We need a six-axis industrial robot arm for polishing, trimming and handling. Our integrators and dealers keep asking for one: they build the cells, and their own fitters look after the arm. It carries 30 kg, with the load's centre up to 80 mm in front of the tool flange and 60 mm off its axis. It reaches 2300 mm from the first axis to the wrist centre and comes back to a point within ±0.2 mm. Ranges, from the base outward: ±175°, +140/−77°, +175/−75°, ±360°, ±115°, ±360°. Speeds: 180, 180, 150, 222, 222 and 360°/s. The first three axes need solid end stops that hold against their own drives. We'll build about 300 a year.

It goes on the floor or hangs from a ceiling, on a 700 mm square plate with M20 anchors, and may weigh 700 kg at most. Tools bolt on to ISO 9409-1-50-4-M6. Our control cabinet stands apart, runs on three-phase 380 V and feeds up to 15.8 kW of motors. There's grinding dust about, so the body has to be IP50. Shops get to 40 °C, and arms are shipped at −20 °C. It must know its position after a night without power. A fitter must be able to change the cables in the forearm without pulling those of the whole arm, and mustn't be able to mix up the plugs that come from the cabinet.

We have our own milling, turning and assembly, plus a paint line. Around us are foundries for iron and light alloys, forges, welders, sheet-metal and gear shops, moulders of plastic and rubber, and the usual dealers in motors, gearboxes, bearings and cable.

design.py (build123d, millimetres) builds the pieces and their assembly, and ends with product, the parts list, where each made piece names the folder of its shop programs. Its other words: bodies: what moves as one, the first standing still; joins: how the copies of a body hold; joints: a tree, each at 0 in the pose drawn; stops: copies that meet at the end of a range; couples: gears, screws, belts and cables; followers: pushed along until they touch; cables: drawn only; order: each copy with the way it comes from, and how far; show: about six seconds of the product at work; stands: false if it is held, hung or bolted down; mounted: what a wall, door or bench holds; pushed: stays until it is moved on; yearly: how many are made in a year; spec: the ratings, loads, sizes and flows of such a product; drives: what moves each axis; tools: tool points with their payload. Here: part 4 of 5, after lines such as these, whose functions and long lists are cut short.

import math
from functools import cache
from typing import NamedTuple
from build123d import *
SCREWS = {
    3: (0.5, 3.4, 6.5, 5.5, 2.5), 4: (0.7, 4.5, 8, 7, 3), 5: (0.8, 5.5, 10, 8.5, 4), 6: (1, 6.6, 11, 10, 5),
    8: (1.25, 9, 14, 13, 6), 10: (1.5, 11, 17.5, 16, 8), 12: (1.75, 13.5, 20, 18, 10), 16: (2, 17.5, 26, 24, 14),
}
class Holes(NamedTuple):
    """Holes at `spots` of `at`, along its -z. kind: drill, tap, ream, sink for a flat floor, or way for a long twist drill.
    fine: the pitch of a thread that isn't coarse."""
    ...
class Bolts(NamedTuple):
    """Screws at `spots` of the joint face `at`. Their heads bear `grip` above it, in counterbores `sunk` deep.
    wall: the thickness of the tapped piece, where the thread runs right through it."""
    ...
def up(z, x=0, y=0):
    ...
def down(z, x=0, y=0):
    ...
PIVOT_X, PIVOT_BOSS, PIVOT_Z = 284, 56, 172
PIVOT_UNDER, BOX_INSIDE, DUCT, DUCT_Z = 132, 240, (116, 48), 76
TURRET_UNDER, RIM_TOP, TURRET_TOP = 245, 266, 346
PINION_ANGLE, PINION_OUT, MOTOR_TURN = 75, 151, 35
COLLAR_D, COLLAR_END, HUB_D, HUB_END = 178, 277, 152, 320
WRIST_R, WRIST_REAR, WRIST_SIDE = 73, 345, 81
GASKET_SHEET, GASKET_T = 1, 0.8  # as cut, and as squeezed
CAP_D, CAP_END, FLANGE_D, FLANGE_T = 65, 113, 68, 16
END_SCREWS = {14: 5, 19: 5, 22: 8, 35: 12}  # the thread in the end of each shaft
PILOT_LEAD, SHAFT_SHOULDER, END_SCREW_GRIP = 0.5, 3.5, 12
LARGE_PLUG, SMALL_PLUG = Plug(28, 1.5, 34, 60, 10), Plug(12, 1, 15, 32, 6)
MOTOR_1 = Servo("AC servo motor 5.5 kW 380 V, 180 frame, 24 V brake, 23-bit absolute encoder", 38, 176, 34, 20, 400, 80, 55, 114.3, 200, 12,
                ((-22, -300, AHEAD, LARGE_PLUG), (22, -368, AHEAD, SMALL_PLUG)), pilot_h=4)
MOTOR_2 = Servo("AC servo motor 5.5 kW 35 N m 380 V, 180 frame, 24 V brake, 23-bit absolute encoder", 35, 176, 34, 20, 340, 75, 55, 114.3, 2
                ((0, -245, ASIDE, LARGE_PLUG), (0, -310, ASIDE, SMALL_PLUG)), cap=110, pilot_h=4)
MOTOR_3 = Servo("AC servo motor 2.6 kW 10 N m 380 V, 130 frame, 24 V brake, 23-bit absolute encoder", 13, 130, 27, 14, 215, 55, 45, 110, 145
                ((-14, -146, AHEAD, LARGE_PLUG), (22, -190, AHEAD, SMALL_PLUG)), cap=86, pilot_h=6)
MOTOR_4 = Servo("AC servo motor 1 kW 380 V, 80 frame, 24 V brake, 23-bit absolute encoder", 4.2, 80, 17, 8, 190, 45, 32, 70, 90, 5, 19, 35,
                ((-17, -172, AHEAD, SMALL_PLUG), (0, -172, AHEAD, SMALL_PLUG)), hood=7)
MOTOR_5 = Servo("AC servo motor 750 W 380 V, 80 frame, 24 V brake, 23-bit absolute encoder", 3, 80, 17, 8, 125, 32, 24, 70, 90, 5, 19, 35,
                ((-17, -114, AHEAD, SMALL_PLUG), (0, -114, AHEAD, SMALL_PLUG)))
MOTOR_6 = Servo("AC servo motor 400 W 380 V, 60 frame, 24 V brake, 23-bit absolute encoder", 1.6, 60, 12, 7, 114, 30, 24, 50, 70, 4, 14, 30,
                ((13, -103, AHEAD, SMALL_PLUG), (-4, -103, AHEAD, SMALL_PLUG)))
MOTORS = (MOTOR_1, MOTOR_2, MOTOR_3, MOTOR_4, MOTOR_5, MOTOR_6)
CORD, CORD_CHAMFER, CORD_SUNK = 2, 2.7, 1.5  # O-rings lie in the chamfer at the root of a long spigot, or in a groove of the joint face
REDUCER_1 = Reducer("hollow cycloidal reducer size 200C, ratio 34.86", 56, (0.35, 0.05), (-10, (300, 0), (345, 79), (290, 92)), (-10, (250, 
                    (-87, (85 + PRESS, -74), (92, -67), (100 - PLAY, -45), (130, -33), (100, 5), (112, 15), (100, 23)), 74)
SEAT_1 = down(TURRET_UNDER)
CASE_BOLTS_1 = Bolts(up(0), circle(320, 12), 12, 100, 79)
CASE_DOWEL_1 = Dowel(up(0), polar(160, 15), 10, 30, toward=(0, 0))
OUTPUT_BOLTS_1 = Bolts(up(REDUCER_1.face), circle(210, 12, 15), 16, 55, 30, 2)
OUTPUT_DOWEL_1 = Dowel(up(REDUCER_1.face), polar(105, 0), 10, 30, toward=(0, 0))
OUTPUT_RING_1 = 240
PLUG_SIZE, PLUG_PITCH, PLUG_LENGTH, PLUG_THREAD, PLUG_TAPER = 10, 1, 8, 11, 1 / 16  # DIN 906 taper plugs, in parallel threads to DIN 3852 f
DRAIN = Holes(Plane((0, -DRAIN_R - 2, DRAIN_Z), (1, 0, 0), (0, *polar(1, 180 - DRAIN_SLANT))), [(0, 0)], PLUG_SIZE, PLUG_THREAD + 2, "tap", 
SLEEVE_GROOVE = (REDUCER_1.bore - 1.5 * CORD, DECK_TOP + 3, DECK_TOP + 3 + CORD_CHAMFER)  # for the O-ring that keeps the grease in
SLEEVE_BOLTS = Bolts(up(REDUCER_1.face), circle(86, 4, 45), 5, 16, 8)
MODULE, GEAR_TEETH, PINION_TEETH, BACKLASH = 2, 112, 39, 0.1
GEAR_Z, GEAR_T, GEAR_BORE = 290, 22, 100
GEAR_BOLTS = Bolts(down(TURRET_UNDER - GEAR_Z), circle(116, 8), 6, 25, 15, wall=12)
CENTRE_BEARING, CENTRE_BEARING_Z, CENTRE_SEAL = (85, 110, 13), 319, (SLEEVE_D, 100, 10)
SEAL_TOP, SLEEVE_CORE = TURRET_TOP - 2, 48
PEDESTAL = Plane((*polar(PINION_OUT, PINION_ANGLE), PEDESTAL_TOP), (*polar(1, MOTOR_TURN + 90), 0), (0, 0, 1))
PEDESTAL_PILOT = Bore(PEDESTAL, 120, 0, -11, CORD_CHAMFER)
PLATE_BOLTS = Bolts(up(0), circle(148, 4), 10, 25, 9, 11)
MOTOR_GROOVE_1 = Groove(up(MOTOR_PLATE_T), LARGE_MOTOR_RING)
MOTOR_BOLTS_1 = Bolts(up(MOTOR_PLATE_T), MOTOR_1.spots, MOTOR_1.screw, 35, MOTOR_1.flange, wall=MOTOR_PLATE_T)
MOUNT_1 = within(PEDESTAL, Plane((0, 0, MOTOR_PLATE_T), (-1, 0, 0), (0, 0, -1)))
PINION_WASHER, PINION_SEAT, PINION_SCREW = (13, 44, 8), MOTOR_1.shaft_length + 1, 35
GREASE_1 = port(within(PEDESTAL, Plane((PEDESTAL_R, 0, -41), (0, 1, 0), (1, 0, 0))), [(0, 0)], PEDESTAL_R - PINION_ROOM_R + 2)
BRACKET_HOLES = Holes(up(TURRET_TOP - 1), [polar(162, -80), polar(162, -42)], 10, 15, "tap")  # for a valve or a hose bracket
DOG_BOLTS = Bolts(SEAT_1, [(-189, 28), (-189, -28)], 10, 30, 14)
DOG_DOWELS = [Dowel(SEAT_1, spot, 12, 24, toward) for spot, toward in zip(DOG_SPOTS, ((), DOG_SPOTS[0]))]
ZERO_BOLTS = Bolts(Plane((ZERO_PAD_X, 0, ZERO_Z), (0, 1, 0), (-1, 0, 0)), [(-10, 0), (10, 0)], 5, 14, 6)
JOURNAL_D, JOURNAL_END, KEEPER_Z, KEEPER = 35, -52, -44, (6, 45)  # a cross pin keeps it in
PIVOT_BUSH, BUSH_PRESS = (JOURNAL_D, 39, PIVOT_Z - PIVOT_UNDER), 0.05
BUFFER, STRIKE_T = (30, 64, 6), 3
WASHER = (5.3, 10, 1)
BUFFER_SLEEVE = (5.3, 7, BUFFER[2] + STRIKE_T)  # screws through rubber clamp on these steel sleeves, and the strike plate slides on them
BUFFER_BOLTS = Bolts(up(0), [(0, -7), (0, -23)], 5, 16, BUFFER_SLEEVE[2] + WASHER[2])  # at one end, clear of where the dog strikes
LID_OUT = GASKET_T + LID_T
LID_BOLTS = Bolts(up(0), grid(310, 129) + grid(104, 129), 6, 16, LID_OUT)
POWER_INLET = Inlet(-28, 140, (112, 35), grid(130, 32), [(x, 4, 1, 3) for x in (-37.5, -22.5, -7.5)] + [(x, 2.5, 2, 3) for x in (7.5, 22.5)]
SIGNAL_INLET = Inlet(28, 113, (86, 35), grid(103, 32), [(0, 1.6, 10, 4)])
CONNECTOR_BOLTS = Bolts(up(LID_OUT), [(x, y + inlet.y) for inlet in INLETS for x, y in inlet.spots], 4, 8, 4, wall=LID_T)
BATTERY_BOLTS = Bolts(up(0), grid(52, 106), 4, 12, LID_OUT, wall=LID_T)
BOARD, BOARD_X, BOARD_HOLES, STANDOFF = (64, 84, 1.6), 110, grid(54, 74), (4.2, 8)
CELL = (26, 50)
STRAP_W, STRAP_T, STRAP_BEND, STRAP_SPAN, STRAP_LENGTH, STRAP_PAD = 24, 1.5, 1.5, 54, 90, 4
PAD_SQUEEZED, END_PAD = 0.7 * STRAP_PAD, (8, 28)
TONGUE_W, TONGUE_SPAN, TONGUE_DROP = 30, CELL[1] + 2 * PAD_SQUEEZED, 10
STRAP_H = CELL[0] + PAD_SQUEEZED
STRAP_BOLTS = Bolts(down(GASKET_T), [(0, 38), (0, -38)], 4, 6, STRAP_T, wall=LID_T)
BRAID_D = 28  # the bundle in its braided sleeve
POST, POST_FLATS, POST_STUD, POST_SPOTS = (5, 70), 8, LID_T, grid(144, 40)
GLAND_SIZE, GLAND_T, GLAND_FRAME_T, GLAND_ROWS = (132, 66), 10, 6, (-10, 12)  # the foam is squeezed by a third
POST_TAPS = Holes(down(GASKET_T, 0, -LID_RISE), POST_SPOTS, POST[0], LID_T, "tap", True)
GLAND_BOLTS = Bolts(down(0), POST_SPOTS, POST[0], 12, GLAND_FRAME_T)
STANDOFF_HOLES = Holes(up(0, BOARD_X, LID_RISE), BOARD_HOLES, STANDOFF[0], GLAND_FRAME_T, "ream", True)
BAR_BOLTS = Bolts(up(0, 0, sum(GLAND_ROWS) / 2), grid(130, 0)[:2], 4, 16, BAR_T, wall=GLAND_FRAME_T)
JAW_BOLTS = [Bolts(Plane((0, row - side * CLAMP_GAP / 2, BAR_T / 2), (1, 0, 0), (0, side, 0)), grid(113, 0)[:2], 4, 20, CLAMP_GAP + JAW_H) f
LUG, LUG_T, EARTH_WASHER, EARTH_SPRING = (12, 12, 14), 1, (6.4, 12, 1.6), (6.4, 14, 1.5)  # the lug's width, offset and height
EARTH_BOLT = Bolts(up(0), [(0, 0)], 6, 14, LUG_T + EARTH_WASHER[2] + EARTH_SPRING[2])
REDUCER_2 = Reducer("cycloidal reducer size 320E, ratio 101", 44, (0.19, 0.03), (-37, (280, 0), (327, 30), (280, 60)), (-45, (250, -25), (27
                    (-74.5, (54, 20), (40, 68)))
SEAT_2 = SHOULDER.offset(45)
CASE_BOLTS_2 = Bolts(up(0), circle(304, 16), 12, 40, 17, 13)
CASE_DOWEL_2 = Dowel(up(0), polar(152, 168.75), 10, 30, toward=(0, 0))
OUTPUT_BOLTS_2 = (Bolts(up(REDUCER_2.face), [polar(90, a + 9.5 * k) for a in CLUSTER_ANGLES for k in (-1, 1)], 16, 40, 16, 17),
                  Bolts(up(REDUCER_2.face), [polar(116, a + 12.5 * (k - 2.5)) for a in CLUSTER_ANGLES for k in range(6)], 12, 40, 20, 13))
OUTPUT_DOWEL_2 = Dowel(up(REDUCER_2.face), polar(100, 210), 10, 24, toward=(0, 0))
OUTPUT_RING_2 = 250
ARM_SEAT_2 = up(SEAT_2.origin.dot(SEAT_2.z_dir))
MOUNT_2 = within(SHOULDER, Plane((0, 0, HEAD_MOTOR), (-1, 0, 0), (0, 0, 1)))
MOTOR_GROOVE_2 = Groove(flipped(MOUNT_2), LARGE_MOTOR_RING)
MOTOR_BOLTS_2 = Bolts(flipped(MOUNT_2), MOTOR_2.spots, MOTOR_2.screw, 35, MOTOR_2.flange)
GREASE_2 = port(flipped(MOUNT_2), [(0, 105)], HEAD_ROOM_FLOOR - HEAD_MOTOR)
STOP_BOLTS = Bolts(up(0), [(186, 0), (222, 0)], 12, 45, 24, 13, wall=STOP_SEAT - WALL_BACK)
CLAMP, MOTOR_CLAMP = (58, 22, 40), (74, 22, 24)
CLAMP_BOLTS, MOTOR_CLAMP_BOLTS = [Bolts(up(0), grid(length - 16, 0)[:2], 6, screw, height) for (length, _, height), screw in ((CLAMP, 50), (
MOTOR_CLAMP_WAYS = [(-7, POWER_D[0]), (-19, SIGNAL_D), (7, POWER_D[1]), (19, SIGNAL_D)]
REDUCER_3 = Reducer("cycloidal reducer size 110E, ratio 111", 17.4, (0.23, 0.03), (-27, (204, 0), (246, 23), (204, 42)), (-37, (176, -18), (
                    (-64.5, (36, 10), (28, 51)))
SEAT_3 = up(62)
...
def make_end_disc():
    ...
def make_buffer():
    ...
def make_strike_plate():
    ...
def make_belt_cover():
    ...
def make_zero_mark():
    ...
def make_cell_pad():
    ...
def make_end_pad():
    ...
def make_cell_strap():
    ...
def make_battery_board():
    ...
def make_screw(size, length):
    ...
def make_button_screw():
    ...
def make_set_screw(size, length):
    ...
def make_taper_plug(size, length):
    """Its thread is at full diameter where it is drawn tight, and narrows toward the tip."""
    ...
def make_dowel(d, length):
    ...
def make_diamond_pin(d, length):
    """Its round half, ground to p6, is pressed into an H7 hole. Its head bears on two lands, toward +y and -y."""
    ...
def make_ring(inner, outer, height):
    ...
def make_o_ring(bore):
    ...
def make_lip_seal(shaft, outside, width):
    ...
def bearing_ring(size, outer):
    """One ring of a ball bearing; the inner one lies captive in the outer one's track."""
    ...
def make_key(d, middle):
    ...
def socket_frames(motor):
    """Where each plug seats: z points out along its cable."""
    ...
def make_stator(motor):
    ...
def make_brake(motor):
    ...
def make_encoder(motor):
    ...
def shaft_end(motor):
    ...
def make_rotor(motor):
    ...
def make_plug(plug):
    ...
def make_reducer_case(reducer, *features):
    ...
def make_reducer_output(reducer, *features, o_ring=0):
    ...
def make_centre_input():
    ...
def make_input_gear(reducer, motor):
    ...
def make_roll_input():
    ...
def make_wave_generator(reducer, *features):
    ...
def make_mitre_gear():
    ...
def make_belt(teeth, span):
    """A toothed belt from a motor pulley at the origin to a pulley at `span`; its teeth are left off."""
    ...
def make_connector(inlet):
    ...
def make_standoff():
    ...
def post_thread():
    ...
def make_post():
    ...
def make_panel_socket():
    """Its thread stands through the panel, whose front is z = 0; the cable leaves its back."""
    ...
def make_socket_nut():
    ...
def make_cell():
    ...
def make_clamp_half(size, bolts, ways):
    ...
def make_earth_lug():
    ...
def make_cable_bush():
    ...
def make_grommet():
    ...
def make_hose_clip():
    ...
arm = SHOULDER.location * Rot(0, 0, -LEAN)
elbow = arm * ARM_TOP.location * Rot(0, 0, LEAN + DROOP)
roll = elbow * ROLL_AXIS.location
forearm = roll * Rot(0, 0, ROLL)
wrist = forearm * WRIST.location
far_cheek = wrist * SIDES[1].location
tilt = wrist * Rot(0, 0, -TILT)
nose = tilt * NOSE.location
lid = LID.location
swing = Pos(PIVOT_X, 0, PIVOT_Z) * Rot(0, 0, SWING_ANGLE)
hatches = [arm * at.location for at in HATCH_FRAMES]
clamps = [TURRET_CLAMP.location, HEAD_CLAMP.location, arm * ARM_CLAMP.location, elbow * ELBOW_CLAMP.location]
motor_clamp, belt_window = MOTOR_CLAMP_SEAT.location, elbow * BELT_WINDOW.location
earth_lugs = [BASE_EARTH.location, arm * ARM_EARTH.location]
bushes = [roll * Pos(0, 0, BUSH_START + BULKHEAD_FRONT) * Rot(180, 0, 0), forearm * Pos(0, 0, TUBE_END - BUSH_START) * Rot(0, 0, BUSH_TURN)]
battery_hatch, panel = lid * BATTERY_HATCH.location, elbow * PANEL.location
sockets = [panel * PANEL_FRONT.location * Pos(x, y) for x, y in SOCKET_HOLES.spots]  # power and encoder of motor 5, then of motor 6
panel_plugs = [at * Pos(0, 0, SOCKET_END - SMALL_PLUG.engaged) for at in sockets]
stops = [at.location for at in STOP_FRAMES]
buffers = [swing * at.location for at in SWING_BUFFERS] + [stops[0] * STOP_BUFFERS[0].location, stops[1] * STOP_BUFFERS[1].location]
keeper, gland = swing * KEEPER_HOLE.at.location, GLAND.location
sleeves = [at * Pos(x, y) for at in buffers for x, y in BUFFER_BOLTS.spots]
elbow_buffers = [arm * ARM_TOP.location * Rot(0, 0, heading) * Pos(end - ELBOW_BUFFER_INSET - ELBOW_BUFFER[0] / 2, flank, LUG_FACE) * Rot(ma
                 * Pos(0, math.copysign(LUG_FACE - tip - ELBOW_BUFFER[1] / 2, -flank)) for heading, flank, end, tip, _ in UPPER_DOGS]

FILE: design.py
# The reducers' cases and outputs, and the motors
case_1, case_2, case_3, case_4, case_5, case_6 = [
    SEAT_1.location, SEAT_2.location, elbow * SEAT_3.location, roll * SEAT_4.location, wrist * SEAT_5.location, nose * SEAT_6.location]
out_1, out_2, out_3, out_4, out_5, out_6 = case_1, arm * ARM_SEAT_2.location, arm * ARM_SEAT_3.location, forearm * SEAT_4.location, tilt * SEAT_5.location, case_6
motor_1, motor_2, motor_3, motor_4, motor_5, motor_6 = mounts = [
    MOUNT_1.location, MOUNT_2.location, elbow * MOUNT_3.location, elbow * MOUNT_4.location, wrist * MOUNT_5.location, wrist * MOUNT_6.location]
pinion = motor_1 * Rot(0, 0, MOTOR_TURN + 90 - PINION_ANGLE)  # a tooth points at axis 1
centre_gear = Rot(0, 0, PINION_ANGLE + 180 / GEAR_TEETH)
input_2, input_3 = motor_2 * Pos(0, 0, SHAFT_SHOULDER - REDUCER_2.input[0]), motor_3 * Pos(0, 0, SHAFT_SHOULDER - REDUCER_3.input[0])
bevel_shaft = tilt * SIDES[1].location
plugs = [mount * at.location for mount, motor in zip(mounts, MOTORS) for at, _ in socket_frames(motor)]
pulley_ends = [mount * Pos(0, 0, motor.shaft_length + PULLEY_PROUD) for mount, motor in zip(mounts[3:], MOTORS[3:])] + [at * Pos(0, 0, BELT_PLANE) for at in (wrist, bevel_shaft)]
belts = [end * Pos(0, 0, -(PULLEY_W + BELT_W) / 2) for end in pulley_ends[:3]]
cells = [battery_hatch * Pos(-CELL[1] / 2, side * (CELL[0] / 2 + 0.2), GASKET_T - CELL[0] / 2) * Rot(0, 90, 0) for side in (1, -1)]
tongues = [battery_hatch * STRAP_BOLTS.at.location * Plane((side * TONGUE_SPAN / 2, 0, STRAP_H - TONGUE_DROP + END_PAD[0] / 2), (0, 0, 1), (-side, 0, 0)).location for side in (1, -1)]
board = gland * STANDOFF_HOLES.at.location * Pos(0, 0, STANDOFF[1])
mitres = [bevel_shaft, nose]


def span(belt, axis):
    """Where an axis passes through the plane of a belt."""
    p = (belt.inverse() * axis).position
    return p.X, p.Y


def halves(at, size):
    """Where the two halves of a clamp lie."""
    return at, at * Pos(0, 0, size[2]) * Rot(180, 0, 0)


def mouths(holes, at=Location(), sunk=0):
    return [at * holes.at.location * Pos(x, y, -sunk) for x, y in holes.spots]


GREEN, BLACK, STEEL = "#66d22b paint", "blackened steel", "steel"
# Socket cap screws, class 12.9: their pattern, the frames that it stands in, their finish.
# All are set with medium threadlocker; plugs take thread sealant, and the output faces of reducers 1 to 4 flange sealant round their screws.
FASTENINGS = {
    "Lid screw": (LID_BOLTS, [lid], BLACK),
    "Connector screw": (CONNECTOR_BOLTS, [lid], STEEL),
    "Battery hatch screw": (BATTERY_BOLTS, [battery_hatch], BLACK),
    "Strap screw": (STRAP_BOLTS, [battery_hatch], STEEL),
    "Board screw": (Bolts(up(0), BOARD_HOLES, 3, 8, BOARD[2]), [board], STEEL),
    "Gland screw": (GLAND_BOLTS, [gland], STEEL),
    "Clamp bar screw": (BAR_BOLTS, [gland], STEEL),
    "Power jaw screw": (JAW_BOLTS[0], [gland], STEEL),
    "Signal jaw screw": (JAW_BOLTS[1], [gland], STEEL),
    "Earth screw": (EARTH_BOLT, earth_lugs[:1], STEEL),
    "Swing buffer screw": (BUFFER_BOLTS, buffers[:2], BLACK),
    "Base screw": (OUTPUT_BOLTS_1, [out_1], BLACK),
    "Sleeve screw": (SLEEVE_BOLTS, [out_1], BLACK),
    "Turret screw": (CASE_BOLTS_1, [case_1], BLACK),
    "Gear screw": (GEAR_BOLTS, [centre_gear * case_1], BLACK),
    "Dog screw": (DOG_BOLTS, [Location()], BLACK),
    "Zero mark screw": (ZERO_BOLTS, [Location()], BLACK),
    "Motor plate screw": (PLATE_BOLTS, [PEDESTAL.location], BLACK),
    "Motor 1 screw": (MOTOR_BOLTS_1, [PEDESTAL.location], BLACK),
    "Shoulder case screw": (CASE_BOLTS_2, [case_2], GREEN),
    "Motor 2 screw": (MOTOR_BOLTS_2, [Location()], BLACK),
    "Stop screw": (STOP_BOLTS, stops, BLACK),
    "Stop buffer screw": (BUFFER_BOLTS, buffers[2:], BLACK),
    "Turret clamp screw": (CLAMP_BOLTS, clamps[:2], STEEL),
    "Motor clamp screw": (MOTOR_CLAMP_BOLTS, [motor_clamp], STEEL),
    "Arm clamp screw": (CLAMP_BOLTS, clamps[2:3], STEEL),
    "Arm earth screw": (EARTH_BOLT, earth_lugs[1:], STEEL),
    "Shoulder inner screw": (OUTPUT_BOLTS_2[0], [out_2], GREEN),
    "Shoulder outer screw": (OUTPUT_BOLTS_2[1], [out_2], GREEN),
    "Hatch screw": (HATCH_BOLTS, hatches, BLACK),
    "Elbow hub screw": (OUTPUT_BOLTS_3, [out_3], GREEN),
    "Elbow case screw": (CASE_BOLTS_3, [case_3], GREEN),
    "Motor 3 screw": (MOTOR_BOLTS_3, [elbow], BLACK),
    "Elbow clamp screw": (CLAMP_BOLTS, clamps[3:], STEEL),
    "Panel screw": (PANEL_BOLTS, [panel], STEEL),
    "Motor 4 screw": (LARGE_MOTOR_BOLTS, [motor_4], BLACK),
    "Plate 4 screw": (PLATE_BOLTS_4, [motor_4], BLACK),
    "Collar screw": (COLLAR_BOLTS, [roll], BLACK),
    "Belt cover screw": (BELT_COVER_BOLTS, [belt_window], BLACK),
    "Roll pulley screw": (ROLL_PULLEY_BOLTS, [roll * Pos(0, 0, ROLL_PULLEY_FACE)], BLACK),
    "Roll hub screw": (OUTPUT_BOLTS_4, [out_4], BLACK),
    "Guard screw": (GUARD_BOLTS, [forearm], BLACK),
    "Tube screw": (TUBE_BOLTS, [forearm], BLACK),
    "Adapter screw": (ADAPTER_BOLTS, [forearm], BLACK),
    "Wrist screw": (WRIST_BOLTS, [forearm], GREEN),
    "Tilt case screw": (CASE_BOLTS_5, [case_5], BLACK),
    "Tilt output screw": (OUTPUT_BOLTS_5, [out_5], BLACK),
    "Bevel housing screw": (BEVEL_BOLTS, [far_cheek], BLACK),
    "Motor 5 screw": (LARGE_MOTOR_BOLTS, [motor_5], BLACK),
    "Plate 5 screw": (PLATE_BOLTS_5, [wrist], BLACK),
    "Motor 6 screw": (SMALL_MOTOR_BOLTS, [motor_6], BLACK),
    "Plate 6 screw": (PLATE_BOLTS_6, [wrist], BLACK),
    "Cover screw": (COVER_BOLTS, [wrist, far_cheek], GREEN),
    "Nose screw": (CASE_BOLTS_6, [case_6], GREEN),
    "Flange screw": (OUTPUT_BOLTS_6, [out_6], BLACK),
    "Pinion screw": (Bolts(up(PINION_SEAT), [(0, 0)], END_SCREWS[MOTOR_1.shaft], PINION_SCREW, PINION_WASHER[2]), [pinion], BLACK),
    "Input screw 2": (Bolts(up(MOTOR_2.shaft_length), [(0, 0)], END_SCREWS[MOTOR_2.shaft], 35, END_SCREW_GRIP), [motor_2], BLACK),
    "Input screw 3": (Bolts(up(MOTOR_3.shaft_length), [(0, 0)], END_SCREWS[MOTOR_3.shaft], 30, END_SCREW_GRIP), [motor_3], BLACK),
}
DOWELS = {
    "Base dowel": (OUTPUT_DOWEL_1, out_1), "Turret dowel": (CASE_DOWEL_1, case_1), "Shoulder case dowel": (CASE_DOWEL_2, case_2), "Shoulder hub dowel": (OUTPUT_DOWEL_2, out_2),
    "Elbow hub dowel": (OUTPUT_DOWEL_3, out_3), "Elbow case dowel": (CASE_DOWEL_3, case_3), "Tube dowel": (TUBE_DOWEL, forearm), "Wrist dowel": (WRIST_DOWEL, forearm),
    "Collar dowel": (COLLAR_DOWEL, roll), "Adapter dowel": (ADAPTER_DOWEL, forearm), "Nose dowel": (NOSE_DOWEL, case_6),
    "Dog dowel": (DOG_DOWELS[0], Location()), "Dog diamond pin": (DOG_DOWELS[1], Location()),
}
ROOT, GROOVE, SQUEEZE = Pos(0, 0, -CORD / 2), Pos(0, 0, -CORD / 4), Pos(0, 0, (GASKET_T - GASKET_SHEET) / 2)
O_RINGS = {
    "Turret O ring": (REDUCER_1.spigot, case_1 * ROOT),
    "Base O ring": (OUTPUT_RING_1, out_1 * Pos(0, 0, REDUCER_1.face) * GROOVE),
    "Sleeve O ring": (round(SLEEVE_GROOVE[0]), Pos(0, 0, sum(SLEEVE_GROOVE[1:]) / 2)),
    "Pedestal O ring": (PEDESTAL_PILOT.d, PEDESTAL.location * ROOT),
    "Motor 1 O ring": (MOTOR_GROOVE_1.bore, motor_1 * GROOVE.inverse()),
    "Shoulder case O ring": (REDUCER_2.spigot, case_2 * ROOT),
    "Shoulder hub O ring": (OUTPUT_RING_2, out_2 * Pos(0, 0, REDUCER_2.face) * GROOVE),
    "Motor 2 O ring": (MOTOR_GROOVE_2.bore, motor_2 * GROOVE.inverse()),
    "Elbow case O ring": (REDUCER_3.spigot, case_3 * ROOT),
    "Elbow hub O ring": (OUTPUT_RING_3, out_3 * Pos(0, 0, REDUCER_3.face) * GROOVE),
    "Motor 3 O ring": (MOTOR_GROOVE_3.bore, motor_3 * GROOVE.inverse()),
}
# The same taper plug shuts the grease holes and a sight hole
GREASE_PLUGS = (mouths(DRAIN, sunk=3) + mouths(GREASE_1[0], sunk=1) + mouths(GREASE_2[0]) + mouths(HUB_GREASE[0], arm) + mouths(GREASE_3[0], elbow) + mouths(GAUGE_HOLE[0], elbow)
                + mouths(TILT_GREASE[0], tilt, 0.5))


def screws(name):
    bolts, frames, _ = FASTENINGS[name]
    return [at * place * make_screw(bolts.size, bolts.length) for at in frames for place in bolts.places]


def dowel(name):
    pin, at = DOWELS[name]
    return at * pin.place * (make_diamond_pin if pin.toward else make_dowel)(pin.d, pin.length)


def o_ring(name):
    bore, at = O_RINGS[name]
    return at * make_o_ring(bore)


if __name__ == "__main__":
    cover, cover_gasket, buffer, stop, hatch, grommet = make_wrist_cover(), make_cover_gasket(), make_buffer(), make_shoulder_stop(), make_hatch(), make_grommet()
    large_plate, large_pulley, wrist_pulley, end_disc = make_large_motor_plate(), make_large_motor_pulley(), make_wrist_pulley(), make_end_disc()
    post, standoff, cell, button_screw, earth_lug, cable_bush = make_post(), make_standoff(), make_cell(), make_button_screw(), make_earth_lug(), make_cable_bush()
    clamp, motor_cable_clamp = make_clamp_half(CLAMP, CLAMP_BOLTS, [(0, BRAID_D)]), make_clamp_half(MOTOR_CLAMP, MOTOR_CLAMP_BOLTS, MOTOR_CLAMP_WAYS)
    strike_plate, elbow_buffer, hose_clip, panel_socket, socket_nut = make_strike_plate(), make_elbow_buffer(), make_hose_clip(), make_panel_socket(), make_socket_nut()
    shaft_inner, shaft_outer = bearing_ring(SHAFT_BEARING, False), bearing_ring(SHAFT_BEARING, True)
    assembly = Compound(children=[
        # Base
        Location() * make_base(),  # Base-1
        lid * SQUEEZE * make_lid_gasket(),  # Lid gasket-1
        lid * make_connector_lid(),  # Connector lid-1
        lid * Pos(0, POWER_INLET.y, LID_OUT) * make_connector(POWER_INLET),  # Connector-1
        lid * Pos(0, SIGNAL_INLET.y, LID_OUT) * make_connector(SIGNAL_INLET),  # Signal connector-1
        battery_hatch * SQUEEZE * make_battery_gasket(),  # Battery gasket-1
        battery_hatch * make_battery_hatch(),  # Battery hatch-1
        *[at * standoff for at in mouths(STANDOFF_HOLES, gland, GLAND_FRAME_T)],  # Standoff
        board * make_battery_board(),  # Battery board-1
        *[at * cell for at in cells],  # Cell
        battery_hatch * STRAP_BOLTS.at.location * Pos(0, 0, STRAP_H - STRAP_PAD) * make_cell_pad(),  # Cell pad-1
        *[at * make_end_pad() for at in tongues],  # End pad
        battery_hatch * STRAP_BOLTS.at.location * make_cell_strap(),  # Cell strap-1
        Pos(PIVOT_X, 0, PIVOT_UNDER) * make_ring(PIVOT_BUSH[0], PIVOT_BUSH[1] + BUSH_PRESS, PIVOT_BUSH[2]),  # Pivot bush-1
        swing * make_swing_stop(),  # Swing stop-1
        keeper * Pos(0, 0, -(JOURNAL_D + KEEPER[1]) / 2) * make_dowel(*KEEPER),  # Keeper pin-1
        *[at * buffer for at in buffers],  # Buffer
        *[at * Pos(0, 0, BUFFER[2]) * strike_plate for at in buffers],  # Strike plate
        *[at * make_ring(*BUFFER_SLEEVE) for at in sleeves],  # Buffer sleeve
        *[at * Pos(0, 0, BUFFER_SLEEVE[2]) * make_ring(*WASHER) for at in sleeves],  # Buffer washer
        *[at * post for at in mouths(POST_TAPS, lid)],  # Post
        gland * Pos(0, 0, -GLAND_FRAME_T - GLAND_T) * make_cable_gland(),  # Cable gland-1
        gland * make_gland_frame(),  # Gland frame-1
        gland * make_clamp_bar(),  # Clamp bar-1
        gland * make_power_jaw(),  # Power jaw-1
        gland * make_signal_jaw(),  # Signal jaw-1
        *[at * earth_lug for at in earth_lugs],  # Earth lug
        *[at * Pos(0, 0, LUG_T) * make_ring(*EARTH_WASHER) for at in earth_lugs],  # Earth washer
        *[at * Pos(0, 0, LUG_T + EARTH_WASHER[2]) * make_ring(*EARTH_SPRING) for at in earth_lugs],  # Earth lock washer
        # Axis 1
        case_1 * make_reducer_case(REDUCER_1, CASE_BOLTS_1, CASE_DOWEL_1.above),  # Reducer 1 case-1
        out_1 * make_reducer_output(REDUCER_1, OUTPUT_BOLTS_1.tapped, OUTPUT_DOWEL_1.below, SLEEVE_BOLTS.tapped, OUTPUT_WAYS[0], o_ring=OUTPUT_RING_1),  # Reducer 1 output-1
        centre_gear * case_1 * make_centre_input(),  # Reducer 1 input-1
        centre_gear * Pos(0, 0, GEAR_Z) * make_centre_gear(),  # Centre gear-1
        Pos(0, 0, CENTRE_BEARING_Z) * bearing_ring(CENTRE_BEARING, False),  # Centre bearing inner-1
        Pos(0, 0, CENTRE_BEARING_Z) * bearing_ring(CENTRE_BEARING, True),  # Centre bearing outer-1
        Pos(0, 0, SEAL_TOP - CENTRE_SEAL[2]) * make_lip_seal(*CENTRE_SEAL),  # Sleeve seal-1
        Location() * make_cable_sleeve(),  # Cable sleeve-1
        Location() * make_turret(),  # Turret-1
        down(TURRET_UNDER).location * make_turret_dog(),  # Turret dog-1
        dowel("Dog dowel"),  # Dog dowel-1
        dowel("Dog diamond pin"),  # Dog diamond pin-1
        ZERO_BOLTS.at.location * make_zero_mark(),  # Zero mark-1
        PEDESTAL.location * make_turret_motor_plate(),  # Turret motor plate-1
        pinion * make_pinion(),  # Pinion-1
        pinion * Pos(0, 0, PINION_SEAT) * make_pinion_washer(),  # Pinion washer-1

        # Axis 2
        case_2 * make_reducer_case(REDUCER_2, CASE_BOLTS_2, CASE_DOWEL_2.above._replace(depth=30, through=True)),  # Reducer 2 case-1
        out_2 * make_reducer_output(REDUCER_2, *[b.tapped for b in OUTPUT_BOLTS_2], OUTPUT_DOWEL_2.below, OUTPUT_WAYS[1], o_ring=OUTPUT_RING_2),  # Reducer 2 output-1
        input_2 * make_input_gear(REDUCER_2, MOTOR_2),  # Reducer 2 input-1
        *[at * stop for at in stops],  # Shoulder stop
        arm * make_upper_arm(),  # Upper arm-1
        *[at * hatch for at in hatches],  # Hatch
        *[at * grommet for at in hatches],  # Grommet
        *[at * hose_clip for at in hatches],  # Hose clip
        *[half * clamp for at in clamps for half in halves(at, CLAMP)],  # Harness clamp
        *[half * motor_cable_clamp for half in halves(motor_clamp, MOTOR_CLAMP)],  # Motor cable clamp
        *[at * elbow_buffer for at in elbow_buffers],  # Elbow buffer
        # Axis 3
        case_3 * make_reducer_case(REDUCER_3, CASE_BOLTS_3, CASE_DOWEL_3.above._replace(depth=23, through=True)),  # Reducer 3 case-1
        out_3 * make_reducer_output(REDUCER_3, OUTPUT_BOLTS_3.tapped, OUTPUT_DOWEL_3.below, OUTPUT_WAYS[2], o_ring=OUTPUT_RING_3),  # Reducer 3 output-1
        input_3 * make_input_gear(REDUCER_3, MOTOR_3),  # Reducer 3 input-1
        elbow * make_elbow_housing(),  # Elbow housing-1
        panel * make_socket_panel(),  # Socket panel-1
        *[at * panel_socket for at in sockets[::2]],  # Power socket
        *[at * panel_socket for at in sockets[1::2]],  # Encoder socket
        *[at * socket_nut for at in sockets],  # Socket nut
        # Axis 4
        roll * make_roll_housing(),  # Roll housing-1
        case_4 * make_reducer_case(REDUCER_4, COLLAR_BOLTS._replace(at=up(0)), COLLAR_DOWEL.on(SEAT_4.location.inverse()).through),  # Reducer 4 case-1
        out_4 * make_reducer_output(REDUCER_4, OUTPUT_BOLTS_4.tapped, ROLL_OUTPUT_WAYS),  # Reducer 4 output-1
        case_4 * make_roll_input(),  # Reducer 4 input-1
        roll * down(ROLL_PULLEY_FACE).location * make_roll_pulley(),  # Roll pulley-1
        belts[0] * make_belt(ROLL_TEETH, span(belts[0], roll)),  # Roll belt-1
        roll * Pos(0, 0, COLLAR_END - COLLAR_WALL - ROLL_SEAL[2]) * make_lip_seal(*ROLL_SEAL),  # Roll seal-1
        belt_window * make_belt_cover(),  # Belt cover-1
        *[at * cable_bush for at in bushes],  # Cable bush
        forearm * make_roll_hub(),  # Roll hub-1
        forearm * make_cable_guard(),  # Cable guard-1
        forearm * make_cable_liner(),  # Cable liner-1
        forearm * Pos(0, 0, LINER_RING_Z) * make_liner_ring(),  # Liner ring-1
        forearm * make_forearm_tube(),  # Forearm tube-1
        forearm * make_wrist_adapter(),  # Wrist adapter-1
        # Axis 5
        wrist * make_wrist_housing(),  # Wrist housing-1
        *[at * Pos(0, 0, WRIST_SIDE) * SQUEEZE * cover_gasket for at in (wrist, far_cheek)],  # Cover gasket
        *[at * Pos(0, 0, WRIST_SIDE + GASKET_T) * cover for at in (wrist, far_cheek)],  # Wrist cover
        case_5 * make_reducer_case(REDUCER_5, CASE_BOLTS_5),  # Reducer 5 case-1
        out_5 * make_reducer_output(REDUCER_5, OUTPUT_BOLTS_5.tapped),  # Reducer 5 output-1
        case_5 * make_wave_generator(REDUCER_5, INPUT_TAP_5),  # Reducer 5 input-1
        *[at * large_plate for at in (motor_4, motor_5)],  # Large motor plate
        *[at * place * Pos(0, 0, -WASHER[2]) * make_ring(*WASHER) for at in (motor_4, motor_5) for place in LARGE_MOTOR_BOLTS.places],  # Motor washer
        *[at * large_pulley for at in (motor_4, motor_5)],  # Large motor pulley
        *[at * wrist_pulley for at in (wrist, bevel_shaft)],  # Wrist pulley
        *[at * end_disc for at in pulley_ends],  # End disc
        *[at * Pos(0, 0, DISC_T) * button_screw for at in pulley_ends],  # End screw
        belts[1] * make_belt(WRIST_TEETH, span(belts[1], wrist)),  # Tilt belt-1
        tilt * make_tilt_body(),  # Tilt body-1
        far_cheek * Pos(0, 0, TILT_BEARING_Z) * bearing_ring(TILT_BEARING, False),  # Tilt bearing inner-1
        far_cheek * Pos(0, 0, TILT_BEARING_Z) * bearing_ring(TILT_BEARING, True),  # Tilt bearing outer-1
        # Axis 6
        motor_6 * make_small_motor_plate(),  # Small motor plate-1
        motor_6 * make_small_motor_pulley(),  # Small motor pulley-1
        belts[2] * make_belt(WRIST_TEETH, span(belts[2], wrist)),  # Flange belt-1
        far_cheek * make_bevel_housing(),  # Bevel housing-1
        bevel_shaft * make_bevel_shaft(),  # Bevel shaft-1
        bevel_shaft * make_bearing_spacer(),  # Bearing spacer-1
        *[bevel_shaft * Pos(0, 0, z) * shaft_inner for z in SHAFT_BEARINGS],  # Shaft bearing inner
        *[far_cheek * Pos(0, 0, z) * shaft_outer for z in SHAFT_BEARINGS],  # Shaft bearing outer
        bevel_shaft * make_key(*SHAFT_KEYS[0]),  # Gear key-1
        bevel_shaft * make_key(*SHAFT_KEYS[1]),  # Pulley key-1
        *[at * make_mitre_gear() for at in mitres],  # Mitre gear
        *[at * MITRE_TAP.at.location * Pos(0, 0, MITRE_SCREW[1] - MITRE_TAP.depth) * make_set_screw(*MITRE_SCREW) for at in mitres],  # Gear set screw
        case_6 * make_reducer_case(REDUCER_6, CASE_BOLTS_6, NOSE_DOWEL.through),  # Reducer 6 case-1
        out_6 * make_reducer_output(REDUCER_6, OUTPUT_BOLTS_6.tapped, OUTPUT_PILOT_6),  # Reducer 6 output-1
        case_6 * make_wave_generator(REDUCER_6),  # Reducer 6 input-1
        nose * make_nose_cap(),  # Nose cap-1
        nose * Pos(0, 0, CAP_END - CAP_SEAL[2]) * make_lip_seal(*CAP_SEAL),  # Flange seal-1
        nose * make_tool_flange(),  # Tool flange-1
        # Motors
        motor_1 * make_stator(MOTOR_1),  # Motor 1 stator-1
        pinion * make_rotor(MOTOR_1),  # Motor 1 rotor-1
        motor_1 * make_brake(MOTOR_1),  # Motor 1 brake-1
        motor_1 * make_encoder(MOTOR_1),  # Motor 1 encoder-1
        motor_2 * make_stator(MOTOR_2),  # Motor 2 stator-1
        motor_2 * make_rotor(MOTOR_2),  # Motor 2 rotor-1
        motor_2 * make_brake(MOTOR_2),  # Motor 2 brake-1
        motor_2 * make_encoder(MOTOR_2),  # Motor 2 encoder-1
        motor_3 * make_stator(MOTOR_3),  # Motor 3 stator-1
        motor_3 * make_rotor(MOTOR_3),  # Motor 3 rotor-1
        motor_3 * make_brake(MOTOR_3),  # Motor 3 brake-1
        motor_3 * make_encoder(MOTOR_3),  # Motor 3 encoder-1
        motor_4 * make_stator(MOTOR_4),  # Motor 4 stator-1
        motor_4 * make_rotor(MOTOR_4),  # Motor 4 rotor-1
        motor_4 * make_brake(MOTOR_4),  # Motor 4 brake-1
        motor_4 * make_encoder(MOTOR_4),  # Motor 4 encoder-1
        motor_5 * make_stator(MOTOR_5),  # Motor 5 stator-1
        motor_5 * make_rotor(MOTOR_5),  # Motor 5 rotor-1
        motor_5 * make_brake(MOTOR_5),  # Motor 5 brake-1
        motor_5 * make_encoder(MOTOR_5),  # Motor 5 encoder-1
        motor_6 * make_stator(MOTOR_6),  # Motor 6 stator-1
        motor_6 * make_rotor(MOTOR_6),  # Motor 6 rotor-1
        motor_6 * make_brake(MOTOR_6),  # Motor 6 brake-1
        motor_6 * make_encoder(MOTOR_6),  # Motor 6 encoder-1
        *[at * make_plug(LARGE_PLUG) for at in plugs[:6:2]],  # Power plug
        *[at * make_plug(SMALL_PLUG) for at in plugs[6::2] + panel_plugs[::2]],  # Small power plug
        *[at * make_plug(SMALL_PLUG) for at in plugs[1::2] + panel_plugs[1::2]],  # Encoder plug
        # Seals, pins and screws
        *[at * make_taper_plug(PLUG_SIZE, PLUG_LENGTH) for at in GREASE_PLUGS],  # Grease plug
        *[at * make_taper_plug(SMALL_PLUG_SIZE, SMALL_PLUG_SIZE) for hole in HUB_PORTS for at in mouths(hole, forearm, 0.2)],  # Small grease plug
        *[at * make_taper_plug(PLUG_SIZE, PLUG_LENGTH) for at in mouths(CHEEK_ZERO[0], wrist)],  # Zero plug
        *[at * make_set_screw(BRACKET_HOLES.d, BRACKET_HOLES.d) for at in mouths(BRACKET_HOLES, sunk=1)],  # Blanking screw
        o_ring("Turret O ring"),  # Turret O ring-1
        o_ring("Base O ring"),  # Base O ring-1
        o_ring("Sleeve O ring"),  # Sleeve O ring-1
        o_ring("Pedestal O ring"),  # Pedestal O ring-1
        o_ring("Motor 1 O ring"),  # Motor 1 O ring-1
        o_ring("Shoulder case O ring"),  # Shoulder case O ring-1
        o_ring("Shoulder hub O ring"),  # Shoulder hub O ring-1
        o_ring("Motor 2 O ring"),  # Motor 2 O ring-1
        o_ring("Elbow case O ring"),  # Elbow case O ring-1
        o_ring("Elbow hub O ring"),  # Elbow hub O ring-1
        o_ring("Motor 3 O ring"),  # Motor 3 O ring-1
        dowel("Base dowel"),  # Base dowel-1
        dowel("Turret dowel"),  # Turret dowel-1
        dowel("Shoulder case dowel"),  # Shoulder case dowel-1
        dowel("Shoulder hub dowel"),  # Shoulder hub dowel-1
        dowel("Elbow hub dowel"),  # Elbow hub dowel-1
        dowel("Elbow case dowel"),  # Elbow case dowel-1
        dowel("Tube dowel"),  # Tube dowel-1
        dowel("Wrist dowel"),  # Wrist dowel-1
        dowel("Collar dowel"),  # Collar dowel-1
        dowel("Adapter dowel"),  # Adapter dowel-1
        dowel("Nose dowel"),  # Nose dowel-1
        *screws("Lid screw"),  # Lid screw
        *screws("Connector screw"),  # Connector screw
        *screws("Battery hatch screw"),  # Battery hatch screw
        *screws("Strap screw"),  # Strap screw
        *screws("Board screw"),  # Board screw
        *screws("Gland screw"),  # Gland screw
        *screws("Clamp bar screw"),  # Clamp bar screw
        *screws("Power jaw screw"),  # Power jaw screw
        *screws("Signal jaw screw"),  # Signal jaw screw
        *screws("Earth screw"),  # Earth screw
        *screws("Swing buffer screw"),  # Swing buffer screw
        *screws("Base screw"),  # Base screw
        *screws("Sleeve screw"),  # Sleeve screw
        *screws("Turret screw"),  # Turret screw
        *screws("Gear screw"),  # Gear screw
        *screws("Dog screw"),  # Dog screw
        *screws("Zero mark screw"),  # Zero mark screw
        *screws("Motor plate screw"),  # Motor plate screw
        *screws("Motor 1 screw"),  # Motor 1 screw
        *screws("Shoulder case screw"),  # Shoulder case screw
        *screws("Motor 2 screw"),  # Motor 2 screw
        *screws("Stop screw"),  # Stop screw
        *screws("Stop buffer screw"),  # Stop buffer screw
        *screws("Turret clamp screw"),  # Turret clamp screw
        *screws("Motor clamp screw"),  # Motor clamp screw
        *screws("Arm clamp screw"),  # Arm clamp screw
        *screws("Arm earth screw"),  # Arm earth screw
        *screws("Shoulder inner screw"),  # Shoulder inner screw
        *screws("Shoulder outer screw"),  # Shoulder outer screw
        *screws("Hatch screw"),  # Hatch screw
        *screws("Elbow hub screw"),  # Elbow hub screw
        *screws("Elbow case screw"),  # Elbow case screw
        *screws("Motor 3 screw"),  # Motor 3 screw
        *screws("Elbow clamp screw"),  # Elbow clamp screw
        *screws("Panel screw"),  # Panel screw
        *screws("Motor 4 screw"),  # Motor 4 screw
        *screws("Plate 4 screw"),  # Plate 4 screw
        *screws("Collar screw"),  # Collar screw
        *screws("Belt cover screw"),  # Belt cover screw
        *screws("Roll pulley screw"),  # Roll pulley screw
        *screws("Roll hub screw"),  # Roll hub screw
        *screws("Guard screw"),  # Guard screw
        *screws("Tube screw"),  # Tube screw
        *screws("Adapter screw"),  # Adapter screw
        *screws("Wrist screw"),  # Wrist screw
        *screws("Tilt case screw"),  # Tilt case screw
        *screws("Tilt output screw"),  # Tilt output screw
        *screws("Bevel housing screw"),  # Bevel housing screw
        *screws("Motor 5 screw"),  # Motor 5 screw
        *screws("Plate 5 screw"),  # Plate 5 screw
        *screws("Motor 6 screw"),  # Motor 6 screw
        *screws("Plate 6 screw"),  # Plate 6 screw
        *screws("Cover screw"),  # Cover screw
        *screws("Nose screw"),  # Nose screw
        *screws("Flange screw"),  # Flange screw
        *screws("Pinion screw"),  # Pinion screw
        *screws("Input screw 2"),  # Input screw 2
        *screws("Input screw 3"),  # Input screw 3
    ])


# ---------------------------------------------------------------- the product
def point(at, x=0, y=0, z=0):
    return [round(v, 3) for v in (at * Pos(x, y, z)).position]


def way(at, x=0, y=0, z=1):
    return [round(v, 6) for v in ((at * Pos(x, y, z)).position - at.position).normalized()]


def copies(*names):
    """Copies by name: a fastening gives all its screws, a name without a number its first copy."""
    out = []
    for name in names:
        if name in FASTENINGS:
            bolts, frames, _ = FASTENINGS[name]
            out += [f"{name}-{k + 1}" for k in range(len(frames) * len(bolts.spots))]
        else:
            out.append(name if name.rpartition("-")[2].isdigit() else f"{name}-1")
    return out


def some(name, first, last):
    return [f"{name}-{k}" for k in range(first, last + 1)]


def threads(*patterns):
    return [{"male": False, "d": h.d, "pitch": h.pitch, "from": point(h.at.location, x, y), "to": point(h.at.location, x, y, -h.depth)} for h in patterns for x, y in h.spots]


def male_thread(d, pitch, start, end):
    return {"male": True, "d": d, "pitch": pitch, "from": [0, 0, start], "to": [0, 0, end]}


def plug_thread(at, plug, male):
    return {"male": male, "d": plug.thread, "pitch": plug.pitch, "from": point(at), "to": point(at, z=plug.engaged + (not male))}


def made(name, material, finish, **more):
    return name, {"folder": name.lower().replace(" ", "_"), "material": material, "finish": finish, **more}


def bought(name, material, finish, grams, **more):
    return {"bought": name, "material": material, "finish": finish, "grams": round(grams, 1), **more}


def motor_pieces(n, motor):
    sockets = {"brake": [], "encoder": []}
    for (at, plug), (_, z, *_) in zip(socket_frames(motor), motor.sockets):
        sockets["encoder" if z < motor.encoder - motor.length else "brake"].append(plug_thread(at.location, plug, True))
    shares = {"stator": (0.56, "black paint", []), "rotor": (0.24, STEEL, threads(shaft_end(motor))), "brake": (0.15, "black paint", sockets["brake"]), "encoder": (0.05, "black paint", sockets["encoder"])}
    return {f"Motor {n} {part}": bought(f"{motor.name} (axis {n})", "steel", finish, 1000 * motor.kg * share, threads=tapped) for part, (share, finish, tapped) in shares.items()}


def reducer_pieces(n, reducer, finish, output, inlet=()):
    case, small = reducer.shares
    shares = {"case": (case, finish, []), "output": (1 - case - small, STEEL, threads(*output)), "input": (small, STEEL, threads(*inlet))}
    return {f"Reducer {n} {part}": bought(reducer.name, "steel", look, 1000 * reducer.kg * share, threads=tapped) for part, (share, look, tapped) in shares.items()}


IRON, CAST_ALLOY, ALLOY, C45, MILD, SHEET, NBR = "ductile iron", "aluminium A356", "aluminium 6061-T6", "steel C45", "mild steel S235", "steel DC01", "rubber NBR"
pieces = dict([
    made("Base", IRON, GREEN), made("Turret", IRON, GREEN), made("Upper arm", IRON, GREEN), made("Elbow housing", IRON, GREEN), made("Forearm tube", IRON, GREEN),
    made("Wrist housing", CAST_ALLOY, GREEN), made("Wrist cover", CAST_ALLOY, GREEN), made("Tilt body", CAST_ALLOY, GREEN),
    made("Cable sleeve", MILD, GREEN), made("Centre gear", "alloy steel 42CrMo4", STEEL), made("Pinion", "alloy steel 42CrMo4", STEEL),
    made("Roll housing", C45, GREEN), made("Roll hub", C45, GREEN), made("Cable guard", "acetal (POM)", "white plastic"),
    made("Large motor pulley", ALLOY, "aluminium"), made("Small motor pulley", ALLOY, "aluminium"), made("Wrist pulley", ALLOY, "aluminium"), made("Roll pulley", ALLOY, "aluminium"),
    made("Bevel housing", ALLOY, "aluminium"), made("Bevel shaft", C45, STEEL), made("Bearing spacer", C45, STEEL), made("Nose cap", ALLOY, GREEN), made("Tool flange", C45, BLACK),
    made("Turret motor plate", MILD, GREEN), made("Turret dog", C45, GREEN), made("Swing stop", "alloy steel 42CrMo4", GREEN), made("Shoulder stop", C45, GREEN), made("Wrist adapter", ALLOY, GREEN),
    made("Connector lid", MILD, GREEN), made("Hatch", MILD, GREEN), made("Zero mark", MILD, GREEN), made("Cell strap", SHEET, "black paint"), made("End disc", SHEET, "zinc steel"),
    made("Large motor plate", MILD, "zinc steel"), made("Small motor plate", MILD, "zinc steel"),
    made("Lid gasket", NBR, "black rubber"), made("Cover gasket", NBR, "#66d22b rubber"), made("Buffer", NBR, "#66d22b rubber"), made("Cell pad", "foam", "black foam"), made("End pad", "foam", "black foam"),
    made("Battery board", "FR4", "green plastic"), made("Cable gland", "foam", "black foam"), made("Gland frame", MILD, "zinc steel"),
    made("Strike plate", MILD, GREEN), made("Belt cover", MILD, GREEN), made("Elbow buffer", "TPU", "black rubber"),
    made("Pinion washer", "alloy steel 42CrMo4", STEEL), made("Battery hatch", MILD, GREEN), made("Battery gasket", NBR, "black rubber"),
    made("Clamp bar", MILD, "zinc steel"), made("Power jaw", MILD, "zinc steel"), made("Signal jaw", MILD, "zinc steel"),
    made("Socket panel", ALLOY, "aluminium"), made("Cable liner", "acetal (POM)", "white plastic"), made("Liner ring", "foam", "black foam"),
])
for n, motor in enumerate(MOTORS, 1):
    pieces |= motor_pieces(n, motor)
pieces |= reducer_pieces(1, REDUCER_1, GREEN, [OUTPUT_BOLTS_1.tapped, SLEEVE_BOLTS.tapped], [GEAR_BOLTS.tapped])
pieces |= reducer_pieces(2, REDUCER_2, GREEN, [bolts.tapped for bolts in OUTPUT_BOLTS_2])
pieces |= reducer_pieces(3, REDUCER_3, GREEN, [OUTPUT_BOLTS_3.tapped])
pieces |= reducer_pieces(4, REDUCER_4, GREEN, [OUTPUT_BOLTS_4.tapped], [ROLL_INPUT_TAPS])
pieces |= reducer_pieces(5, REDUCER_5, STEEL, [OUTPUT_BOLTS_5.tapped], [INPUT_TAP_5])
pieces |= reducer_pieces(6, REDUCER_6, GREEN, [OUTPUT_BOLTS_6.tapped])
pieces |= {name: {"bought": f"ISO4762 M{bolts.size}x{bolts.length}", "finish": finish} for name, (bolts, _, finish) in FASTENINGS.items()}
for name, (pin, _) in DOWELS.items():
    size, grams = f"{pin.d}x{pin.length}", pin.d ** 2 * pin.length / 200
    pieces[name] = bought(f"diamond dowel pin {size}, hardened and ground, shank p6", "tool steel O1", STEEL, grams) if pin.toward else {"bought": f"ISO2338 {size}"}
pieces |= {name: {"bought": f"ORING {bore}x{CORD}", "material": NBR} for name, (bore, _) in O_RINGS.items()}
for name, bearing, grams in (("Centre bearing", "ball bearing 6817 85x110x13", 270), ("Tilt bearing", "ball bearing 6812-2RS 60x78x10", 105), ("Shaft bearing", "ball bearing 6002-2RS 15x32x9", 30)):
    pieces |= {f"{name} {side}": bought(bearing, "bearing steel 100Cr6", STEEL, grams / 2) for side in ("inner", "outer")}
for name, size, grams in (("Sleeve seal", CENTRE_SEAL, 60), ("Roll seal", ROLL_SEAL, 130), ("Flange seal", CAP_SEAL, 5)):
    pieces[name] = bought("radial shaft seal {}x{}x{}".format(*size), NBR, "black rubber", grams)
for name, length in (("Roll belt", 305), ("Tilt belt", 580), ("Flange belt", 730)):
    pieces[name] = bought(f"toothed belt HTD {length}-5M-{BELT_W}", "rubber CR", "black rubber", length / 20)
for name, kind, plug, grams in (("Power plug", "keyed power plug, size 22, 6 poles, 46 A", LARGE_PLUG, 110), ("Small power plug", "keyed power plug M12, 6 poles, 12 A", SMALL_PLUG, 18),
                                ("Encoder plug", "keyed encoder plug M12, 8 poles", SMALL_PLUG, 16)):
    pieces[name] = bought(kind, "zinc", "black paint", grams, threads=[plug_thread(Location(), plug, False)])
for name, size, length, grams in (("Grease plug", PLUG_SIZE, PLUG_LENGTH, 4), ("Zero plug", PLUG_SIZE, PLUG_LENGTH, 4), ("Small grease plug", SMALL_PLUG_SIZE, SMALL_PLUG_SIZE, 1.1)):
    pieces[name] = bought(f"taper plug DIN 906 M{size}x{PLUG_PITCH}", "steel", BLACK, grams, threads=[male_thread(size, PLUG_PITCH, 0, -length)])
for name, kind in (("Power socket", "keyed panel socket M12, 6 poles, 12 A"), ("Encoder socket", "keyed panel socket M12, 8 poles")):
    pieces[name] = bought(kind, "zinc", "nickel", 16, threads=[male_thread(SMALL_PLUG.thread, SMALL_PLUG.pitch, -PANEL_T, SOCKET_END)])
pieces |= {
    "Connector": bought("heavy-duty bulkhead connector, size 24B, 500 V, with modules of 9 x 40 A, 12 x 16 A and 12 x 10 A, and two earth terminals", "aluminium A380", "grey paint", 420),
    "Signal connector": bought("heavy-duty bulkhead connector, size 16B, 40 gold contacts of 10 A", "aluminium A380", "grey paint", 300),
    "Socket nut": bought(f"panel nut M12x1, {SOCKET_FLATS} across flats", "brass C360", "nickel", 2, threads=threads(Holes(up(SOCKET_NUT), [(0, 0)], SMALL_PLUG.thread, SOCKET_NUT, fine=SMALL_PLUG.pitch))),
    "Post": bought("hexagon spacer M{}x{}, male and female".format(*POST), "steel", "zinc steel", 30, threads=[*threads(post_thread()), male_thread(POST[0], SCREWS[POST[0]][0], 0, -POST_STUD)]),
    "Standoff": {"bought": f"STANDOFF M3x{STANDOFF[1] + GLAND_FRAME_T}"},
    "Cell": bought("lithium thionyl chloride cell ER26500 3.6 V 8.5 Ah, sleeved, with leads", "steel", "blue plastic", 55),
    "Keeper pin": {"bought": "ISO2338 {}x{}".format(*KEEPER)},
    "Buffer sleeve": bought("spacer sleeve {}x{}x{}".format(*BUFFER_SLEEVE), "steel", "zinc steel", 1),
    "Pivot bush": bought("wrapped plain bush ISO 3547, PTFE-lined, {}x{}x{}".format(*PIVOT_BUSH), "steel", "tin", 68),
    "Dog dowel": bought(f"hardened dowel pin ISO 8734 {DOG_DOWELS[0].d}x{DOG_DOWELS[0].length}", "bearing steel 100Cr6", STEEL, 21),
    "Motor washer": {"bought": f"ISO7089 M{MOTOR_5.screw}"},
    "Buffer washer": {"bought": f"ISO7089 M{BUFFER_BOLTS.size}"},
    "Earth lug": bought("angled ring cable lug M6 for 4 mm2", "copper", "tin", 3),
    "Earth washer": {"bought": f"ISO7089 M{EARTH_BOLT.size}"},
    "Earth lock washer": bought(f"conical spring washer DIN 6796 M{EARTH_BOLT.size}, 2 high when free", "spring steel", "zinc steel", 1.4),
    "Cable bush": bought("split cable bush for a 44 hole, gripping two cables of 7 and two of 5.5", NBR, "black rubber", 28),
    "Grommet": bought("slit cable grommet 28 with clamping neck, for a 38 hole", NBR, "black rubber", 13),
    "Hose clip": bought("worm-drive hose clip DIN 3017, 25 to 40", "stainless steel 304", STEEL, 18),
    "Harness clamp": bought("half of a split cable clamp 28, heavy series", "PA6", "black plastic", 20),
    "Motor cable clamp": bought("half of a split cable clamp, two ways of 12 and two of 5.5", "PA6", "black plastic", 16),
    "End screw": {"bought": f"ISO7380 M{END_SCREWS[14]}x{DISC_SCREW}"},
    "Gear key": bought("parallel key DIN 6885 4x4x12", C45, STEEL, 1.4),
    "Pulley key": bought("parallel key DIN 6885 5x5x12", C45, STEEL, 2.1),
    "Mitre gear": bought("mitre bevel gear, module 2, 20 teeth, hardened, bore 12 with keyway", "case-hardening steel 16MnCr5", STEEL, 85, threads=threads(MITRE_TAP)),
    "Gear set screw": {"bought": "ISO4026 M{}x{}".format(*MITRE_SCREW)},
    "Blanking screw": {"bought": f"ISO4026 M{BRACKET_HOLES.d}x{BRACKET_HOLES.d}", "finish": BLACK},
}


def motor_case(n):
    return [f"Motor {n} {part}-1" for part in ("stator", "brake", "encoder")]

def motor_plugs(n):
    return [f"Power plug-{n}" if n < 4 else f"Small power plug-{n - 3}", f"Encoder plug-{n}"]


def motor_unit(n):
    return [*motor_case(n), f"Motor {n} rotor-1"]


def reducer_unit(n):
    return [f"Reducer {n} {part}-1" for part in ("case", "output", "input")]


FOREARM_PLUGS = some("Small power plug", 4, 5) + some("Encoder plug", 7, 8)
bodies = {
    "base": ["Base-1"],
    "swing stop": copies("Swing stop", "Keeper pin", *some("Buffer", 1, 2), *some("Strike plate", 1, 2), *some("Buffer sleeve", 1, 4), *some("Buffer washer", 1, 4), "Swing buffer screw"),
    "turret": copies("Turret", "Reducer 1 case", "Turret screw", "Turret dowel", "Turret O ring", "Centre bearing outer", "Sleeve seal", "Turret dog", "Dog screw", "Dog dowel", "Dog diamond pin", "Zero mark", "Zero mark screw",
                     "Turret motor plate", "Motor plate screw", "Pedestal O ring", "Motor 1 O ring", "Motor 1 screw", *motor_case(1), *motor_plugs(1), *some("Grease plug", 2, 3), *some("Blanking screw", 1, 2),
                     "Reducer 2 case", "Shoulder case screw", "Shoulder case dowel", "Shoulder case O ring", "Motor 2 O ring", "Motor 2 screw", *motor_case(2), *motor_plugs(2),
                     "Shoulder stop-1", "Shoulder stop-2", "Stop screw", *some("Buffer", 3, 4), *some("Strike plate", 3, 4), *some("Buffer sleeve", 5, 8), *some("Buffer washer", 5, 8), "Stop buffer screw",
                     *some("Harness clamp", 1, 4), "Turret clamp screw", *some("Motor cable clamp", 1, 2), "Motor clamp screw"),
    "centre gear": copies("Reducer 1 input", "Centre gear", "Gear screw", "Centre bearing inner"),
    "rotor 1": copies("Motor 1 rotor", "Pinion", "Pinion washer", "Pinion screw"),
    "upper arm": copies("Upper arm", "Reducer 2 output", "Shoulder inner screw", "Shoulder outer screw", "Shoulder hub dowel", "Shoulder hub O ring", *some("Grease plug", 4, 5),
                        "Hatch-1", "Hatch-2", "Grommet-1", "Grommet-2", "Hatch screw", "Reducer 3 output", "Elbow hub screw", "Elbow hub dowel", "Elbow hub O ring",
                        *some("Hose clip", 1, 2), *some("Elbow buffer", 1, 2), "Earth lug-2", "Earth washer-2", "Earth lock washer-2", "Arm earth screw", *some("Harness clamp", 5, 6), "Arm clamp screw"),
    "rotor 2": copies("Motor 2 rotor", "Reducer 2 input", "Input screw 2"),
    "elbow": copies("Elbow housing", "Reducer 3 case", "Elbow case screw", "Elbow case dowel", "Elbow case O ring", "Motor 3 O ring", "Motor 3 screw", *motor_case(3), *motor_plugs(3),
                    *some("Grease plug", 6, 7), *some("Harness clamp", 7, 8), "Elbow clamp screw", *motor_case(4), *motor_plugs(4), "Large motor plate-1", "Motor 4 screw", "Plate 4 screw",
                    *some("Motor washer", 1, 4), "Cable bush", "Roll belt", "Roll housing", "Collar screw", "Collar dowel", "Reducer 4 case", "Roll seal", "Belt cover", "Belt cover screw",
                    "Socket panel", "Panel screw", *some("Power socket", 1, 2), *some("Encoder socket", 1, 2), *some("Socket nut", 1, 4), *FOREARM_PLUGS),
    "rotor 3": copies("Motor 3 rotor", "Reducer 3 input", "Input screw 3"),
    "rotor 4": copies("Motor 4 rotor", "Large motor pulley-1", "End disc-1", "End screw-1"),
    "roll input": copies("Reducer 4 input", "Roll pulley", "Roll pulley screw"),
    "forearm": copies("Reducer 4 output", "Roll hub", "Roll hub screw", "Cable guard", "Guard screw", "Forearm tube", "Tube screw", "Tube dowel", "Wrist adapter", "Adapter screw", "Wrist housing", "Wrist screw",
                      "Wrist dowel", "Cover gasket-1", "Cover gasket-2", "Wrist cover-1", "Wrist cover-2", "Cover screw", "Reducer 5 case", "Tilt case screw", "Bevel housing", "Bevel housing screw",
                      "Tilt bearing inner", "Shaft bearing outer-1", "Shaft bearing outer-2", *motor_case(5), *motor_plugs(5), "Large motor plate-2", "Motor 5 screw", "Plate 5 screw", "Tilt belt",
                      *some("Motor washer", 5, 8), *motor_case(6), *motor_plugs(6), "Small motor plate", "Motor 6 screw", "Plate 6 screw", "Flange belt",
                      "Adapter dowel", "Cable bush-2", *some("Small grease plug", 1, 2), "Zero plug", "Cable liner", "Liner ring"),
    "rotor 5": copies("Motor 5 rotor", "Large motor pulley-2", "End disc-2", "End screw-2"),
    "tilt input": copies("Reducer 5 input", "Wrist pulley-1", "End disc-4", "End screw-4"),
    "tilt body": copies("Tilt body", "Reducer 5 output", "Tilt output screw", "Tilt bearing outer", "Reducer 6 case", "Nose cap", "Nose screw", "Nose dowel", "Flange seal", "Grease plug-8"),
    "rotor 6": copies("Motor 6 rotor", "Small motor pulley", "End disc-3", "End screw-3"),
    "bevel shaft": copies("Bevel shaft", "Bearing spacer", "Shaft bearing inner-1", "Shaft bearing inner-2", "Gear key", "Pulley key", "Mitre gear-1", "Gear set screw-1", "Wrist pulley-2", "End disc-5", "End screw-5"),
    "flange input": copies("Reducer 6 input", "Mitre gear-2", "Gear set screw-2"),
    "flange": copies("Reducer 6 output", "Tool flange", "Flange screw"),
}


def hinge(name, on, moves, at, axis=1, limits=None, drawn=0, **more):
    joint = {"name": name, "type": "hinge", "on": on, "moves": moves, "at": point(at), "axis": way(at, z=axis), **more}
    return joint | ({"range": [round(limit - drawn, 1) for limit in limits]} if limits else {})
